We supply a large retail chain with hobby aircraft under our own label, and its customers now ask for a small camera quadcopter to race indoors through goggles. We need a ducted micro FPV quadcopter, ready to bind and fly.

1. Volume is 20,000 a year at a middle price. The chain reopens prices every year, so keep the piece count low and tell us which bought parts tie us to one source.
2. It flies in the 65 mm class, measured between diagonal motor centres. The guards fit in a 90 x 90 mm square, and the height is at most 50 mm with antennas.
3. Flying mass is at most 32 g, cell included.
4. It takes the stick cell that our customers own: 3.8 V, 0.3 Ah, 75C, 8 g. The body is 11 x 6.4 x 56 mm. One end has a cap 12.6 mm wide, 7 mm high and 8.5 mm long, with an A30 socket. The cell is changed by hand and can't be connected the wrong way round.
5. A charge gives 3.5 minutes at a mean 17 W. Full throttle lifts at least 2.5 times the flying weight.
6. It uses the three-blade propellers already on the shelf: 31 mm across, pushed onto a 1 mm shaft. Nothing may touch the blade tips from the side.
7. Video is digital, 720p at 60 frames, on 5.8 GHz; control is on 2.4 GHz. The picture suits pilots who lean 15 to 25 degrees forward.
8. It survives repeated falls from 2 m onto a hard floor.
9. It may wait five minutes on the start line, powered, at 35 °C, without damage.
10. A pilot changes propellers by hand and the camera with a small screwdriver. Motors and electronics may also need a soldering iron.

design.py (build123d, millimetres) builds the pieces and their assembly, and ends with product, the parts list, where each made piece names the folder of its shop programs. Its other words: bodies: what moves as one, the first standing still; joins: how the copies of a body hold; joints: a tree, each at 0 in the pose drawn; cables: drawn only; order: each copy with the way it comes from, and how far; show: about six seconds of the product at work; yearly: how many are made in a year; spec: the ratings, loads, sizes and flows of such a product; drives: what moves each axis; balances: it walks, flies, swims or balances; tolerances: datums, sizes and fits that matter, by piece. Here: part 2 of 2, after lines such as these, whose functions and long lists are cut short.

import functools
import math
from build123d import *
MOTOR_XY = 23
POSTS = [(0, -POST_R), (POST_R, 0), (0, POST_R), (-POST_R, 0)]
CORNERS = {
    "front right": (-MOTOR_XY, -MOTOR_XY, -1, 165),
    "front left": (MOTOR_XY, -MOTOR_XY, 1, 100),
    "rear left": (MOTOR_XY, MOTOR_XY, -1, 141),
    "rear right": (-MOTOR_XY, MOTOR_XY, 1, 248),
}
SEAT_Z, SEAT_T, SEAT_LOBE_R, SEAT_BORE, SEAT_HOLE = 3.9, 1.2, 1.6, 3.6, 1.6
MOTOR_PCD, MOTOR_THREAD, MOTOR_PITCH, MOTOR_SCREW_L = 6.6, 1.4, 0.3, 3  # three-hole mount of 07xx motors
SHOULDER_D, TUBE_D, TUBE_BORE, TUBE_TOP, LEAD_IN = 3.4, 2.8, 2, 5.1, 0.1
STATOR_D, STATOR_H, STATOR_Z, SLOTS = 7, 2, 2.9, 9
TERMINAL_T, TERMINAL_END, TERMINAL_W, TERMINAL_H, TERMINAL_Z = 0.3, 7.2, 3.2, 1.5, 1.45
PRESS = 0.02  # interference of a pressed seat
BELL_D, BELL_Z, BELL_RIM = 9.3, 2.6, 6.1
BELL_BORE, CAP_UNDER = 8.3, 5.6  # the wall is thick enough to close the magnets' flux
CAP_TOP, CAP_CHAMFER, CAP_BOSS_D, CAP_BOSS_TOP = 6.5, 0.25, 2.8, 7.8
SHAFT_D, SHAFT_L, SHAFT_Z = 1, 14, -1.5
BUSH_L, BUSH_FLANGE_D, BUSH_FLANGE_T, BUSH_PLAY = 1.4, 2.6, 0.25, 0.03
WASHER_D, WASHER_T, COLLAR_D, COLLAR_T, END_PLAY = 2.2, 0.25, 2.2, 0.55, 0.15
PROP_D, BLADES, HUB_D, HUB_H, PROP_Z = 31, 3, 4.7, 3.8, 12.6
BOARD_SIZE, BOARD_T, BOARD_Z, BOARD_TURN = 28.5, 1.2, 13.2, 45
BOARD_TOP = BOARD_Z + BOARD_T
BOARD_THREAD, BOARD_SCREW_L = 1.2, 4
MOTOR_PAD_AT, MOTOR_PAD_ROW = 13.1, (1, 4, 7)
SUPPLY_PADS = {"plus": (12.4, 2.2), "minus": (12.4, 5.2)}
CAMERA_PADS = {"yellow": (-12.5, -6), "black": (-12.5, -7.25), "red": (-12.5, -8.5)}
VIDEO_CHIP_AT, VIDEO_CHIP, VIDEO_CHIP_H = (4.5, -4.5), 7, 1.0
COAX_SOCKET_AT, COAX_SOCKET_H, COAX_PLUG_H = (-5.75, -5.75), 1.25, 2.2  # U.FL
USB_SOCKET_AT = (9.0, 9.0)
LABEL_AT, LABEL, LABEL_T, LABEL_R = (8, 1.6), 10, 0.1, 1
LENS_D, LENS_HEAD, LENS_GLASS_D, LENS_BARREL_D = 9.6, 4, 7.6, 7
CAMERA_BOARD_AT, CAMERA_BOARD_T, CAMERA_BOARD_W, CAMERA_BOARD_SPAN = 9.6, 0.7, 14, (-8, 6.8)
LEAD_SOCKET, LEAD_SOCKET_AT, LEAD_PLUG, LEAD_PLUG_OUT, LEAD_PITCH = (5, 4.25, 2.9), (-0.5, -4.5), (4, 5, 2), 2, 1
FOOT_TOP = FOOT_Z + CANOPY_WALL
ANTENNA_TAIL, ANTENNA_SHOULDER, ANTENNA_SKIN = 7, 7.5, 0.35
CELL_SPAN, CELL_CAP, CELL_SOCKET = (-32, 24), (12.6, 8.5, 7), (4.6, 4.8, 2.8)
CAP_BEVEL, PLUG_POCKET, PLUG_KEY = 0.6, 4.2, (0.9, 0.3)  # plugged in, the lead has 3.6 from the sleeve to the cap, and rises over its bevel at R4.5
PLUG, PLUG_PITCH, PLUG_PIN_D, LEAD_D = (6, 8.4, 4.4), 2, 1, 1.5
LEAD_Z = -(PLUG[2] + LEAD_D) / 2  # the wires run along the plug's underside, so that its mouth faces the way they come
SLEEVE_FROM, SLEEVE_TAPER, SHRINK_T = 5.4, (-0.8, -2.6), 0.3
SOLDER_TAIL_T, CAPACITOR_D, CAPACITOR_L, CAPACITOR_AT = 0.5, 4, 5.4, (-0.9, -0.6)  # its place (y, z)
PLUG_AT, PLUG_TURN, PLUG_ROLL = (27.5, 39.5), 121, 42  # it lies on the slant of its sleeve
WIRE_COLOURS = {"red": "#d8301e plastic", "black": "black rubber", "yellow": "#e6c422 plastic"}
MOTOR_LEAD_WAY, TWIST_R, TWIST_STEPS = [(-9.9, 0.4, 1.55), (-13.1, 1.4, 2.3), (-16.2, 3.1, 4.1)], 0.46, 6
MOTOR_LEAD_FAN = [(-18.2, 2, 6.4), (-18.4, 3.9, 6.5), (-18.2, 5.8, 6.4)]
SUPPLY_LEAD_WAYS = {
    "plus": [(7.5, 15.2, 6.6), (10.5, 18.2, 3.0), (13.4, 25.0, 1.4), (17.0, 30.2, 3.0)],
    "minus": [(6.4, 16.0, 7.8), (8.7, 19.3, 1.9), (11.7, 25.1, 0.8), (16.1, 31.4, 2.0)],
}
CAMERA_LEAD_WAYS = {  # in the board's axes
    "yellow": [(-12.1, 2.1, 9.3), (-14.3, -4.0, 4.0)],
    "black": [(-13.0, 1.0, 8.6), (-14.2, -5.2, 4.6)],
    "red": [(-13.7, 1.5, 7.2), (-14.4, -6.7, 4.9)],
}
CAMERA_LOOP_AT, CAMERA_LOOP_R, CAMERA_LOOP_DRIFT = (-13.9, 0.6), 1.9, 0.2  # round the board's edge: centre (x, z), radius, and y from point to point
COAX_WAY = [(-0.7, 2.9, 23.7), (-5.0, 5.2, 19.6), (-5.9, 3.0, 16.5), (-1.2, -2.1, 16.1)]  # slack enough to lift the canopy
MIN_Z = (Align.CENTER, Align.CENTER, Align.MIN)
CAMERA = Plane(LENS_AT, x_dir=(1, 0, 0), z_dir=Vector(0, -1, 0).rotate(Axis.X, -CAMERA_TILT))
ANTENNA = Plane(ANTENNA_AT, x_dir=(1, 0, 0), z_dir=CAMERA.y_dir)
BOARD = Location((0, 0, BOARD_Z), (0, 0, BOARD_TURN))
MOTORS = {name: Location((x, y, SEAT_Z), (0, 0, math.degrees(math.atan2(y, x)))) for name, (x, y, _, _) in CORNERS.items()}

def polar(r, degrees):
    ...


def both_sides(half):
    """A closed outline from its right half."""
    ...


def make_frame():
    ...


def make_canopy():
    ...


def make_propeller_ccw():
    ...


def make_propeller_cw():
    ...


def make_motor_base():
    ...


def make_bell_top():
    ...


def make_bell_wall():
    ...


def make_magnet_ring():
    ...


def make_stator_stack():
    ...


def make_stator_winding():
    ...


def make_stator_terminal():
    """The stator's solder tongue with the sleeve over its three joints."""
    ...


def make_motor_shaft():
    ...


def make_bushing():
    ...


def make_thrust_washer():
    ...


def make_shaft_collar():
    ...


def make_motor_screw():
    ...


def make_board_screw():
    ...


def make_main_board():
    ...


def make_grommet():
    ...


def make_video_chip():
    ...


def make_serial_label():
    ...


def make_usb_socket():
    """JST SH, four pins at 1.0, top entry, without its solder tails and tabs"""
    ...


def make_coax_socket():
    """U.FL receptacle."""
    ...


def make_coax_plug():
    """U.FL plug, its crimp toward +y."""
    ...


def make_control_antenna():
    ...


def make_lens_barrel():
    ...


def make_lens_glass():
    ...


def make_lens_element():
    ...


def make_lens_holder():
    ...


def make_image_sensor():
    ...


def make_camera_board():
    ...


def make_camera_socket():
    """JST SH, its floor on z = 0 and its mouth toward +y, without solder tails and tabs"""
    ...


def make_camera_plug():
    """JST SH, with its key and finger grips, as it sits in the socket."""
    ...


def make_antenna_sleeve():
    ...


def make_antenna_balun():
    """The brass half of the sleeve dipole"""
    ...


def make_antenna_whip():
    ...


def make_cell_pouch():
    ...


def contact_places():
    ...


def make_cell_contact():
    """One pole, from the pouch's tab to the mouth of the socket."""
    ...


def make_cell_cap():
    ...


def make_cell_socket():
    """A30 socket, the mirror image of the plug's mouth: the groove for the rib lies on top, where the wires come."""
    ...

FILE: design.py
def plug_mouth(play):
    """The keyed outline of an A30 connector: round at the minus pole, square at the plus, with a rib between the pins."""
    with BuildSketch(mode=Mode.PRIVATE) as mouth:
        Rectangle(CELL_SOCKET[0] + play, CELL_SOCKET[2] + play)
        fillet(mouth.vertices().group_by(Axis.X)[-1], 1.2)
        with Locations((0, -(CELL_SOCKET[2] + play) / 2)):
            Rectangle(PLUG_KEY[0] - play, 2 * PLUG_KEY[1], mode=Mode.SUBTRACT)
    return mouth.sketch


def make_supply_plug():
    """A30 plug, its mouth toward +y."""
    with BuildPart() as plug:
        Box(*PLUG, align=(Align.CENTER, Align.MIN, Align.CENTER))
        fillet(plug.edges().filter_by(Axis.Y), 0.5)
        with BuildSketch(Plane.XZ.offset(-PLUG[1])):
            add(plug_mouth(0.2))
        extrude(amount=PLUG_POCKET, mode=Mode.SUBTRACT)
        with BuildSketch(Plane.XZ):
            with GridLocations(PLUG_PITCH, 0, 2, 1):
                Circle((PLUG_PIN_D - PRESS) / 2)
        extrude(amount=-PLUG[1], mode=Mode.SUBTRACT)
    return plug.part


def make_plug_capacitor():
    y, z = CAPACITOR_AT
    with BuildPart() as can:
        with BuildSketch(Plane.XZ.offset(-y)):
            with Locations((0, z)):
                Circle(CAPACITOR_D / 2)
        extrude(amount=CAPACITOR_L)
        fillet(can.edges().filter_by(GeomType.CIRCLE), 0.3)
        with BuildSketch(Plane.XZ.offset(SOLDER_TAIL_T)):
            with Locations((-PLUG_PITCH / 2, z), (PLUG_PITCH / 2, z)):
                Circle(0.2)
        extrude(amount=-y - SOLDER_TAIL_T)
    return can.part


def sleeve_room(skin):
    """What the sleeve is shrunk onto, grown by skin: the plug with its wires, then the capacitor."""
    half, top = PLUG[0] / 2, PLUG[2] / 2
    with BuildSketch() as wide:
        Polygon(*both_sides([(half - LEAD_D / math.tan(math.radians(PLUG_ROLL)), -top - LEAD_D), (half, -top), (half, top)]), align=None)
        fillet(wide.vertices(), 0.5)
        offset(amount=skin)
    with BuildSketch() as narrow:
        with Locations((0, CAPACITOR_AT[1])):
            RegularPolygon(CAPACITOR_D / 2 + skin, 6, major_radius=False)
        fillet(narrow.vertices(), CAPACITOR_D / 2 + skin - 0.1)
    stations = [(SLEEVE_FROM, wide), (SLEEVE_TAPER[0], wide), (SLEEVE_TAPER[1], narrow), (CAPACITOR_AT[0] - CAPACITOR_L - SHRINK_T, narrow)]
    return Solid.make_loft([(Plane.XZ.offset(-y) * section.sketch).wire() for y, section in stations], ruled=True)


def make_plug_sleeve():
    outside, inside = sleeve_room(SHRINK_T), sleeve_room(0)
    with BuildPart() as sleeve:
        add(outside)
        add(inside, mode=Mode.SUBTRACT)
    return sleeve.part


def make_plug_pin():
    """A pin along z, with its solder tail toward +y."""
    with BuildPart() as pin:
        Cylinder(PLUG_PIN_D / 2, PLUG[1] - 0.6, align=MIN_Z)
        fillet(pin.edges().sort_by(Axis.Z)[-1], 0.4)
        with BuildSketch():
            SlotCenterPoint((0, -LEAD_Z / 2), (0, 0), PLUG_PIN_D + 0.2)
        extrude(amount=-SOLDER_TAIL_T)
    return pin.part


PLUG_PLACE = Location((*PLUG_AT, Vector(PLUG[0] / 2, PLUG[2] / 2).rotate(Axis.Z, PLUG_ROLL).Y + SHRINK_T), (0, 0, PLUG_TURN)) * Rot(0, PLUG_ROLL, 0)
VIDEO_CHIP_PLACE = BOARD * Location((*VIDEO_CHIP_AT, BOARD_T))
LEAD_SOCKET_PLACE = CAMERA.location * Location((LEAD_SOCKET_AT[0] - LEAD_SOCKET[1] / 2, LEAD_SOCKET_AT[1], -CAMERA_BOARD_AT - CAMERA_BOARD_T), (180, 0, 90))
COAX_PLACE = BOARD * Location((*COAX_SOCKET_AT, BOARD_T))


# ================================================================ Wiring
def wire(d, colour, points, leaves, arrives):
    """A cable on the airframe through these points, leaving and arriving along the given ways."""
    points = [Vector(p) for p in points]
    ways = [Vector(leaves), *((b - a).normalized() + (c - b).normalized() for a, b, c in zip(points, points[1:], points[2:])), Vector(arrives)]
    return {"d": d, "finish": WIRE_COLOURS[colour], "through": [["airframe", [round(v, 2) for v in p], [round(v, 3) for v in way.normalized()]] for p, way in zip(points, ways)]}


def at(place, *point):
    return (place * Location(point)).position


def motor_leads(corner):
    """Three twisted phase wires from a motor's terminal to their pads under the board."""
    place, side = MOTORS[corner], CORNERS[corner][2]
    inward, leads, core = at(place, -1, 0, 0) - place.position, [], Spline(*MOTOR_LEAD_WAY)
    stations = [Plane(core @ (n / TWIST_STEPS), x_dir=(core % (n / TWIST_STEPS)).cross(Vector(UP)), z_dir=core % (n / TWIST_STEPS)) for n in range(TWIST_STEPS + 1)]
    for k, (fan, row) in enumerate(zip(MOTOR_LEAD_FAN, MOTOR_PAD_ROW)):
        twist = [station.from_local_coords(polar(TWIST_R, 150 + 120 * k + 360 * n / TWIST_STEPS)) for n, station in enumerate(stations)]
        points = [(-TERMINAL_END, 0.8 * (k - 1), TERMINAL_Z), *twist, fan, (MOTOR_PAD_AT - MOTOR_XY * math.sqrt(2), row, BOARD_Z - SEAT_Z)]
        leads.append(wire(0.7, "black", [at(place, x, side * y, z) for x, y, z in points], inward, inward * 0.2 + Vector(0, 0, 1)))
    return leads


def supply_lead(pole, colour, side):
    """From its pad, along the floor and into the sleeve, to the solder tail of its pin: 42 long, of which 36 reach the cell."""
    along_plug = [at(PLUG_PLACE, side * PLUG_PITCH / 2, y, LEAD_Z) for y in (PLUG[1], SLEEVE_FROM, 0)]
    return wire(LEAD_D, colour, [at(BOARD, *SUPPLY_PADS[pole], 0), *SUPPLY_LEAD_WAYS[pole], *along_plug], (0, 0.25, -1), along_plug[-1] - along_plug[0])


def camera_lead(k, colour):
    """From the plug on the back of the camera, over the right leg and round the main board's edge to its underside."""
    start = at(LEAD_SOCKET_PLACE, (k - 1) * LEAD_PITCH, LEAD_PLUG_OUT, LEAD_SOCKET[2] / 2)
    arc = [Vector(CAMERA_LOOP_AT) + Vector(*polar(CAMERA_LOOP_R, angle)) for angle in range(165, 341, 35)]
    loop = [(p.X, CAMERA_PADS[colour][1] + CAMERA_LOOP_DRIFT * (len(arc) - 1 - n), p.Y) for n, p in enumerate(arc)]
    way = [at(BOARD, *point) for point in (*CAMERA_LEAD_WAYS[colour], *loop)]
    return wire(0.55, colour, [start, *way], -CAMERA.x_dir, at(BOARD, 0.35, -0.2, 1) - BOARD.position)


def four(name, turn=1):
    return [f"{name}-{k}" for k in range(1, 4 * turn + 1)]


PROPELLERS = ["Propeller CW-1", "Propeller CCW-1", "Propeller CW-2", "Propeller CCW-2"]
STATOR_PARTS, ROTOR_PARTS = ["Motor stator", "Motor winding", "Motor terminal"], ["Motor shaft", "Bell top", "Bell wall", "Rotor magnet ring", "Shaft collar"]
CAMERA_PARTS = ["Lens barrel-1", "Lens glass-1", "Lens element-1", "Lens holder-1", "Image sensor-1", "Camera board-1", "Camera socket-1"]
UP, DOWN = [0, 0, 1], [0, 0, -1]


def motor_steps(n):
    return [
        {"group": f"bell {n}", "steps": [
            {"put": [f"Bell top-{n}"]},
            {"put": [f"Motor shaft-{n}"], "from": DOWN, "travel": 10},
            {"put": [f"Bell wall-{n}"], "from": DOWN, "travel": 10},
            {"put": [f"Rotor magnet ring-{n}"], "from": DOWN, "travel": 10}]},
        {"group": f"motor {n}", "steps": [
            {"put": [f"Motor base-{n}"]},
            {"put": [f"Motor bushing-{2 * n - 1}"], "from": DOWN, "travel": 4},
            {"put": [f"Motor bushing-{2 * n}"], "from": UP, "travel": 4},
            {"put": [f"{name}-{n}" for name in STATOR_PARTS], "from": UP, "travel": 7},
            {"put": [f"Thrust washer-{n}"], "from": UP, "travel": 3},
            {"put": [f"@bell {n}"], "from": UP, "travel": 10},
            {"put": [f"Shaft collar-{n}"], "from": DOWN, "travel": 3}]},
        {"put": [f"@motor {n}"], "from": UP, "travel": 18},
    ]


if __name__ == "__main__":
    base, stack, winding, terminal = make_motor_base(), make_stator_stack(), make_stator_winding(), make_stator_terminal()
    bushing, washer, collar, shaft = make_bushing(), make_thrust_washer(), make_shaft_collar(), make_motor_shaft()
    bell_top, bell_wall, magnets = make_bell_top(), make_bell_wall(), make_magnet_ring()
    motor_screw, board_screw, grommet, pin = make_motor_screw(), make_board_screw(), make_grommet(), make_plug_pin()
    motors, camera, antenna = list(MOTORS.values()), CAMERA.location, ANTENNA.location
    assembly = Compound(children=[
        Location() * make_frame(),  # Frame-1
        *[m * base for m in motors],  # Motor base
        *[m * stack for m in motors],  # Motor stator
        *[m * winding for m in motors],  # Motor winding
        *[m * terminal for m in motors],  # Motor terminal
        *[m * end * bushing for m in motors for end in (Rot(180, 0, 0), Pos(0, 0, TUBE_TOP))],  # Motor bushing
        *[m * Pos(0, 0, SHAFT_Z) * shaft for m in motors],  # Motor shaft
        *[m * Pos(0, 0, TUBE_TOP + BUSH_FLANGE_T) * washer for m in motors],  # Thrust washer
        *[m * Pos(0, 0, -BUSH_FLANGE_T - END_PLAY - COLLAR_T) * collar for m in motors],  # Shaft collar
        *[m * bell_top for m in motors],  # Bell top
        *[m * bell_wall for m in motors],  # Bell wall
        *[m * magnets for m in motors],  # Rotor magnet ring
        *[m * Location((*polar(MOTOR_PCD / 2, a), -SEAT_T), (180, 0, 0)) * motor_screw for m in motors for a in (0, 120, 240)],  # Motor screw
        *[Location((x, y, PROP_Z), (0, 0, a)) * make_propeller_cw() for x, y, sense, a in CORNERS.values() if sense < 0],  # Propeller CW
        *[Location((x, y, PROP_Z), (0, 0, a)) * make_propeller_ccw() for x, y, sense, a in CORNERS.values() if sense > 0],  # Propeller CCW
        BOARD * make_main_board(),  # Main board-1
        *[Location(post) * grommet for post in POSTS],  # Grommet
        VIDEO_CHIP_PLACE * make_video_chip(),  # Video chip-1
        Location((*LABEL_AT, BOARD_TOP + VIDEO_CHIP_H)) * make_serial_label(),  # Serial label-1
        BOARD * Location(USB_SOCKET_AT, (180, 0, BOARD_TURN)) * make_usb_socket(),  # USB socket-1
        COAX_PLACE * make_coax_socket(),  # Coax socket-1
        COAX_PLACE * Rot(0, 0, -BOARD_TURN) * make_coax_plug(),  # Coax plug-1
        Location() * make_control_antenna(),  # Control antenna-1
        Location() * make_canopy(),  # Canopy-1
        *[Location((*post, FOOT_TOP)) * board_screw for post in POSTS],  # Board screw
        camera * make_lens_barrel(),  # Lens barrel-1
        camera * make_lens_glass(),  # Lens glass-1
        camera * make_lens_element(),  # Lens element-1
        camera * make_lens_holder(),  # Lens holder-1
        camera * make_image_sensor(),  # Image sensor-1
        camera * make_camera_board(),  # Camera board-1
        LEAD_SOCKET_PLACE * make_camera_socket(),  # Camera socket-1
        LEAD_SOCKET_PLACE * make_camera_plug(),  # Camera plug-1
        antenna * make_antenna_sleeve(),  # Antenna sleeve-1
        antenna * make_antenna_balun(),  # Antenna balun-1
        antenna * make_antenna_whip(),  # Antenna whip-1
        Location() * make_cell_pouch(),  # Battery cell-1
        Location() * make_cell_cap(),  # Cell cap-1
        Location() * make_cell_socket(),  # Cell socket-1
        *[place * make_cell_contact() for place in contact_places()],  # Cell contact
        PLUG_PLACE * make_supply_plug(),  # Supply plug-1
        PLUG_PLACE * make_plug_capacitor(),  # Plug capacitor-1
        PLUG_PLACE * make_plug_sleeve(),  # Plug sleeve-1
        *[PLUG_PLACE * Location((side * PLUG_PITCH / 2, 0, 0), (-90, 0, 0)) * pin for side in (-1, 1)],  # Plug pin
    ])

PROPELLER = "three-blade propeller Gemfan 1219S, 31 mm, 1 mm bore"
STATOR = "wound stator 0702 of a sensorless brushless motor, 9 slots, 28000 rpm/V, 3.8 V 5 A"
CAMERA_UNIT = "FPV camera 720p60, 1/3 inch, 150 degree lens, 5 V 0.5 W"
ANTENNA_UNIT = "5.8 GHz sleeve dipole antenna on 0.8 mm coaxial cable"
CELL_UNIT = "lithium polymer battery 1S 3.8 V 0.3 Ah 75C with A30 socket"
PLUG_UNIT = "A30 battery plug 15 A, folded back, with 47 uF capacitor and sleeve"

product = {
    "name": "65 mm ducted FPV quadcopter drone",
    "yearly": 20000,
    "pieces": {
        "Frame": {"folder": "frame", "material": "PP", "finish": "#5c5a57 plastic"},
        "Canopy": {"folder": "canopy", "material": "PP", "finish": "#3c3e42 plastic"},
        "Motor base": {"folder": "motor_base", "material": "aluminium 7075-T6", "finish": "#17181a anodised aluminium"},
        "Bell top": {"folder": "bell_top", "material": "aluminium 7075-T6", "finish": "#96201a anodised aluminium", "inside": "#17181a anodised aluminium"},  # black with red edges
        "Bell wall": {"folder": "bell_wall", "material": "mild steel S235", "finish": "blackened steel"},
        "Main board": {"folder": "main_board", "material": "FR4", "finish": "black"},
        "Control antenna": {"folder": "control_antenna", "material": "copper", "finish": "copper"},
        "Serial label": {"folder": "serial_label", "material": "PET", "finish": "white plastic"},
        "Propeller CW": {"bought": f"{PROPELLER}, clockwise", "material": "PC", "finish": "clear", "grams": 0.2},
        "Propeller CCW": {"bought": f"{PROPELLER}, anticlockwise", "material": "PC", "finish": "clear", "grams": 0.2},
        "Motor stator": {"bought": STATOR, "material": "electrical steel M270-35A", "finish": "dark grey paint", "grams": 0.27},
        "Motor winding": {"bought": STATOR, "material": "copper", "finish": "copper", "grams": 0.22},
        "Motor terminal": {"bought": STATOR, "material": "FR4", "finish": "black rubber", "grams": 0.04},
        "Rotor magnet ring": {"bought": "neodymium rotor magnet ring N52H for 120 C, 12 poles, 8.26 x 7.3 x 2.8", "material": "neodymium", "finish": "nickel", "grams": 0.23},
        "Motor shaft": {"bought": "hardened and ground motor shaft 1 x 14 with knurled seat and stepped end", "material": "stainless steel 420", "finish": "stainless steel", "grams": 0.085},
        "Motor bushing": {"bought": "oil-filled flanged plain bearing 1 x 2 x 1.65", "material": "sintered bronze", "finish": "brass", "grams": 0.03},
        "Thrust washer": {"bought": "thrust washer 1.1 x 2.2 x 0.25", "material": "brass C260", "finish": "brass", "grams": 0.006},
        "Shaft collar": {"bought": "press-on shaft collar 0.7 x 2.2 x 0.55", "material": "brass C360", "finish": "brass", "grams": 0.014},
        "Motor screw": {"bought": "cross-recessed pan head screw M1.4 x 3, thread lock", "material": "bolt steel 23MnB4", "finish": "nickel", "grams": 0.05,
                        "threads": [{"male": True, "d": MOTOR_THREAD, "pitch": MOTOR_PITCH, "from": [0, 0, 0], "to": [0, 0, -MOTOR_SCREW_L]}]},
        "Board screw": {"bought": "cross-recessed washer head screw for plastics 1.2 x 4", "material": "bolt steel 23MnB4", "finish": "nickel", "grams": 0.08,
                        "threads": [{"male": True, "d": BOARD_THREAD, "pitch": -0.4, "from": [0, 0, 0], "to": [0, 0, -BOARD_SCREW_L]}]},
        "Grommet": {"bought": "silicone damping grommet 4.6 x 4.5 for a 1.2 mm board", "material": "silicone", "finish": "black rubber", "grams": 0.045},
        "Video chip": {"bought": "5.8 GHz video transmitter chip set HDZero, 720p60", "material": "epoxy", "finish": "black plastic", "grams": 0.14},

        "USB socket": {"bought": "JST SH socket BM04B, 4 pins", "material": "PA6", "finish": "white plastic", "grams": 0.1},
        "Coax socket": {"bought": "U.FL socket", "material": "brass C260", "finish": "gold", "grams": 0.02},
        "Coax plug": {"bought": "U.FL plug", "material": "phosphor bronze", "finish": "gold", "grams": 0.05},
        "Lens barrel": {"bought": CAMERA_UNIT, "material": "PC", "finish": "#101114 plastic", "grams": 0.6},
        "Lens glass": {"bought": CAMERA_UNIT, "material": "glass", "finish": "clear", "grams": 0.1},
        "Lens element": {"bought": CAMERA_UNIT, "material": "glass", "finish": "#454a52 plastic", "grams": 0.04},
        "Lens holder": {"bought": CAMERA_UNIT, "material": "ABS", "finish": "black plastic", "grams": 0.25},
        "Image sensor": {"bought": CAMERA_UNIT, "material": "glass", "finish": "#203050 plastic", "grams": 0.05},
        "Camera board": {"bought": CAMERA_UNIT, "material": "FR4", "finish": "#17181a plastic", "grams": 0.55},
        "Camera socket": {"bought": CAMERA_UNIT, "material": "PA6", "finish": "white plastic", "grams": 0.06},
        "Camera plug": {"bought": "JST SH plug SHR-03V, 3 pins, crimped on its lead", "material": "PA6", "finish": "white plastic", "grams": 0.04},
        "Antenna sleeve": {"bought": ANTENNA_UNIT, "material": "polyolefin", "finish": "#26282c plastic", "grams": 0.12},
        "Antenna balun": {"bought": ANTENNA_UNIT, "material": "brass C260", "finish": "brass", "grams": 0.14},
        "Antenna whip": {"bought": ANTENNA_UNIT, "material": "copper", "finish": "silver", "grams": 0.04},
        "Battery cell": {"bought": CELL_UNIT, "material": "foil pouch", "finish": "#1c1d22 plastic", "grams": 7.2},
        "Cell cap": {"bought": CELL_UNIT, "material": "ABS", "finish": "#23262c plastic", "grams": 0.5},
        "Cell socket": {"bought": CELL_UNIT, "material": "PA6", "finish": "white plastic", "grams": 0.06},
        "Cell contact": {"bought": CELL_UNIT, "material": "brass C360", "finish": "gold", "grams": 0.14},
        "Supply plug": {"bought": PLUG_UNIT, "material": "PA6", "finish": "#2c3138 plastic", "grams": 0.22},
        "Plug capacitor": {"bought": PLUG_UNIT, "material": "aluminium", "finish": "aluminium", "grams": 0.15},
        "Plug sleeve": {"bought": PLUG_UNIT, "material": "polyolefin", "finish": "#26282c plastic", "grams": 0.08},
        "Plug pin": {"bought": PLUG_UNIT, "material": "brass C360", "finish": "gold", "grams": 0.048},
    },
    "bodies": {"airframe": ["Frame-1"], **{f"{corner} rotor": [*(f"{name}-{n}" for name in ROTOR_PARTS), PROPELLERS[n - 1]] for n, corner in enumerate(CORNERS, 1)}},
    "joins": [
        *(join for n in range(1, 5) for join in (
            [f"Motor bushing-{2 * n - 1}", f"Motor base-{n}", "press"],
            [f"Motor bushing-{2 * n}", f"Motor base-{n}", "press"],
            [f"Motor stator-{n}", f"Motor base-{n}", "glue"],
            [f"Motor shaft-{n}", f"Bell top-{n}", "press"],
            [f"Bell wall-{n}", f"Bell top-{n}", "press"],
            [f"Bell wall-{n}", f"Bell top-{n}", "glue"],  # retaining compound on spigot and shoulder
            [f"Rotor magnet ring-{n}", f"Bell wall-{n}", "glue"],
            [f"Shaft collar-{n}", f"Motor shaft-{n}", "press"],
            [PROPELLERS[n - 1], f"Motor shaft-{n}", "press"])),
        *([copy, "Main board-1", "solder"] for copy in ("Video chip-1", "USB socket-1", "Coax socket-1", "Control antenna-1")),
        ["Serial label-1", "Video chip-1", "glue"],
        ["Coax plug-1", "Coax socket-1", "press"],  # it clicks over a bead of a few hundredths
        ["Lens barrel-1", "Canopy-1", "press"],  # 0.05 to 0.18 tight: 10 to 36 N in and out, by thumb
        ["Camera socket-1", "Camera board-1", "solder"],
        ["Camera plug-1", "Camera socket-1", "press"],
        ["Lens glass-1", "Lens barrel-1", "glue"],
        ["Lens element-1", "Lens barrel-1", "glue"],
        ["Lens barrel-1", "Lens holder-1", "glue"],  # screwed in to focus, then locked with glue
        ["Camera board-1", "Lens holder-1", "glue"],
        ["Image sensor-1", "Camera board-1", "solder"],
        ["Cell cap-1", "Battery cell-1", "glue"],
        *([f"Cell contact-{n}", holder, "press"] for n in (1, 2) for holder in ("Cell cap-1", "Cell socket-1")),
        ["Antenna sleeve-1", "Canopy-1", "press"],  # the soft foot is 3.5 across when free, and is drawn squeezed
        ["Battery cell-1", "Frame-1", "clamp"],  # between the bowed straps, slid in and out by hand
        *([f"Plug pin-{n}", "Supply plug-1", "press"] for n in (1, 2)),
    ],
    "joints": [{"name": f"{corner} rotor", "type": "hinge", "on": "airframe", "moves": f"{corner} rotor", "at": [x, y, SEAT_Z + STATOR_Z], "axis": UP} for corner, (x, y, _, _) in CORNERS.items()],
    # 0.34 mN m/A at 5 A and, for three seconds, 6 A. With its propeller a motor reaches 50,000 to 55,000 rpm on a full cell
    # and lifts about 25 g; it hovers at half that speed. Each bell is balanced with a dab of putty.
    "drives": [{"joint": f"{corner} rotor", "by": [f"Motor stator-{n}", f"Rotor magnet ring-{n}"], "rated": 0.0017, "peak": 0.002, "speed": 330000} for n, corner in enumerate(CORNERS, 1)],
    "balances": True,
    # Rails: VBAT, 2.6 to 4.35 V, from the cell through the keyed A30 plug, the red and black lead and a shunt: 4.5 A in a hover, and 15 to 17.5 A at
    # full throttle, as the cell sags. By the shunt the flight controller holds the sum to the plug's 15 A, and to the cell's 22 A for three seconds.
    # +5V, 1 A, from a step-up converter on VBAT: camera, video chip, video amplifier and, by a switched 2.85 V regulator, its bias.
    # +3V0, 0.3 A, from a regulator that +5V, USB and VBAT feed through a diode each: flight controller, gyro, receiver, meters.
    # Each motor: three MOSFET half bridges of 5 A under a controller of its own, by three black wires; position by back EMF on the same wires.
    # A MOSFET conducts for a third of the time: 3.5 A rms at the motor's peak of 6 A.
    # Camera: +5V, ground and video by the red, black and yellow wires and their plug. Video antenna: coaxial cable. Gyro and meters are on the board.
    # No stop button: the plug isolates, and the firmware stops the motors on disarming or loss of signal.
    # The rotors' wash cools the board; while disarmed the video amplifier is off, and over 85 C at its thermistor the video chip too.
    # USB is reached with the cradle empty, and then feeds controller, gyro and receiver, with motors and video dead.
    # The cell has no fuse or protection of its own: the board meters it and warns the pilot. It is charged off the aircraft.
    "cables": [
        *(lead for corner in CORNERS for lead in motor_leads(corner)),
        supply_lead("plus", "red", -1),
        supply_lead("minus", "black", 1),
        *(camera_lead(k, colour) for k, colour in enumerate(CAMERA_PADS)),
        wire(0.8, "black", [at(ANTENNA.location, 0, 0, -ANTENNA_TAIL), *COAX_WAY, COAX_PLACE.position + Vector(0, 3, COAX_PLUG_H - 0.55)], -ANTENNA.z_dir, (0, -1, -0.1)),
    ],
    # Wires have no steps of their own. Supply and camera leads are soldered while the board is still off its posts; the motor leads, which pass
    # under the rings, are soldered from below once it sits on them, and come off again before it is lifted. The U.FL plug is on the
    # antenna's cable, which goes through the canopy's socket first; it is pressed home from above while the canopy lies beside the board
    "order": [
        {"put": ["Frame-1"]},
        *(step for n in range(1, 5) for step in motor_steps(n)),
        {"put": four("Motor screw", 3), "from": DOWN, "travel": 5},
        {"group": "board", "steps": [
            {"put": ["Main board-1"]},
            {"put": ["USB socket-1"], "from": DOWN, "travel": 5},
            {"put": ["Video chip-1", "Coax socket-1"], "from": UP, "travel": 5},
            {"put": ["Serial label-1", "Control antenna-1"], "from": UP, "travel": 5},
            {"put": four("Grommet"), "from": UP, "travel": 6}]},
        {"put": ["@board"], "from": UP, "travel": 10},
        {"put": ["Supply plug-1", "Plug capacitor-1", "Plug sleeve-1", "Plug pin-1", "Plug pin-2"], "from": [0, 1, 0], "travel": 15},
        {"group": "canopy", "steps": [
            {"put": ["Canopy-1"]},
            {"put": CAMERA_PARTS, "path": [list(CAMERA.z_dir * -6.8), [0, 0, -22]]},
            {"put": ["Antenna sleeve-1", "Antenna balun-1", "Antenna whip-1"], "from": list(ANTENNA.z_dir), "travel": 12}]},
        {"put": ["Coax plug-1"], "from": UP, "travel": 5},
        {"put": ["@canopy"], "from": UP, "travel": 22},
        {"put": ["Camera plug-1"], "from": [-1, 0, 0], "travel": 8},
        {"put": four("Board screw"), "from": UP, "travel": 6},
        {"put": PROPELLERS, "from": UP, "travel": 6},  # down to the bell's boss, with the shaft backed from below
        {"put": ["Battery cell-1", "Cell cap-1", "Cell socket-1", "Cell contact-1", "Cell contact-2"], "from": [0, 1, 0], "travel": 76},
    ],
    "show": [{"move": {f"{corner} rotor": sense * turns[sense > 0] * 360 for corner, (_, _, sense, _) in CORNERS.items()}, "seconds": 2, "steady": True} for turns in ((1, 1), (5, 5), (11, 8))],
    "tolerances": {
        "Bell top": {"features": [{"at": [0, 0, CAP_TOP], "size": "H9"}, {"at": [(BELL_BORE + PRESS) / 2, 0, BELL_RIM - 0.2], "size": "js7"}]},
        "Bell wall": {"features": [{"at": [BELL_BORE / 2, 0, BELL_RIM - 0.2], "size": "JS7"}]},
        "Canopy": {"features": [{"at": list(at(CAMERA.location, 0, 0, -LENS_HEAD / 2)), "size": [-0.1, 0.03]}]},
    },
    # 19.3 g and a cell of 8 g; about 3.5 minutes at a mean 17 W
    "spec": {"grams": 27.3, "volts": 3.8, "watts": 17, "run_hours": 0.058},
}
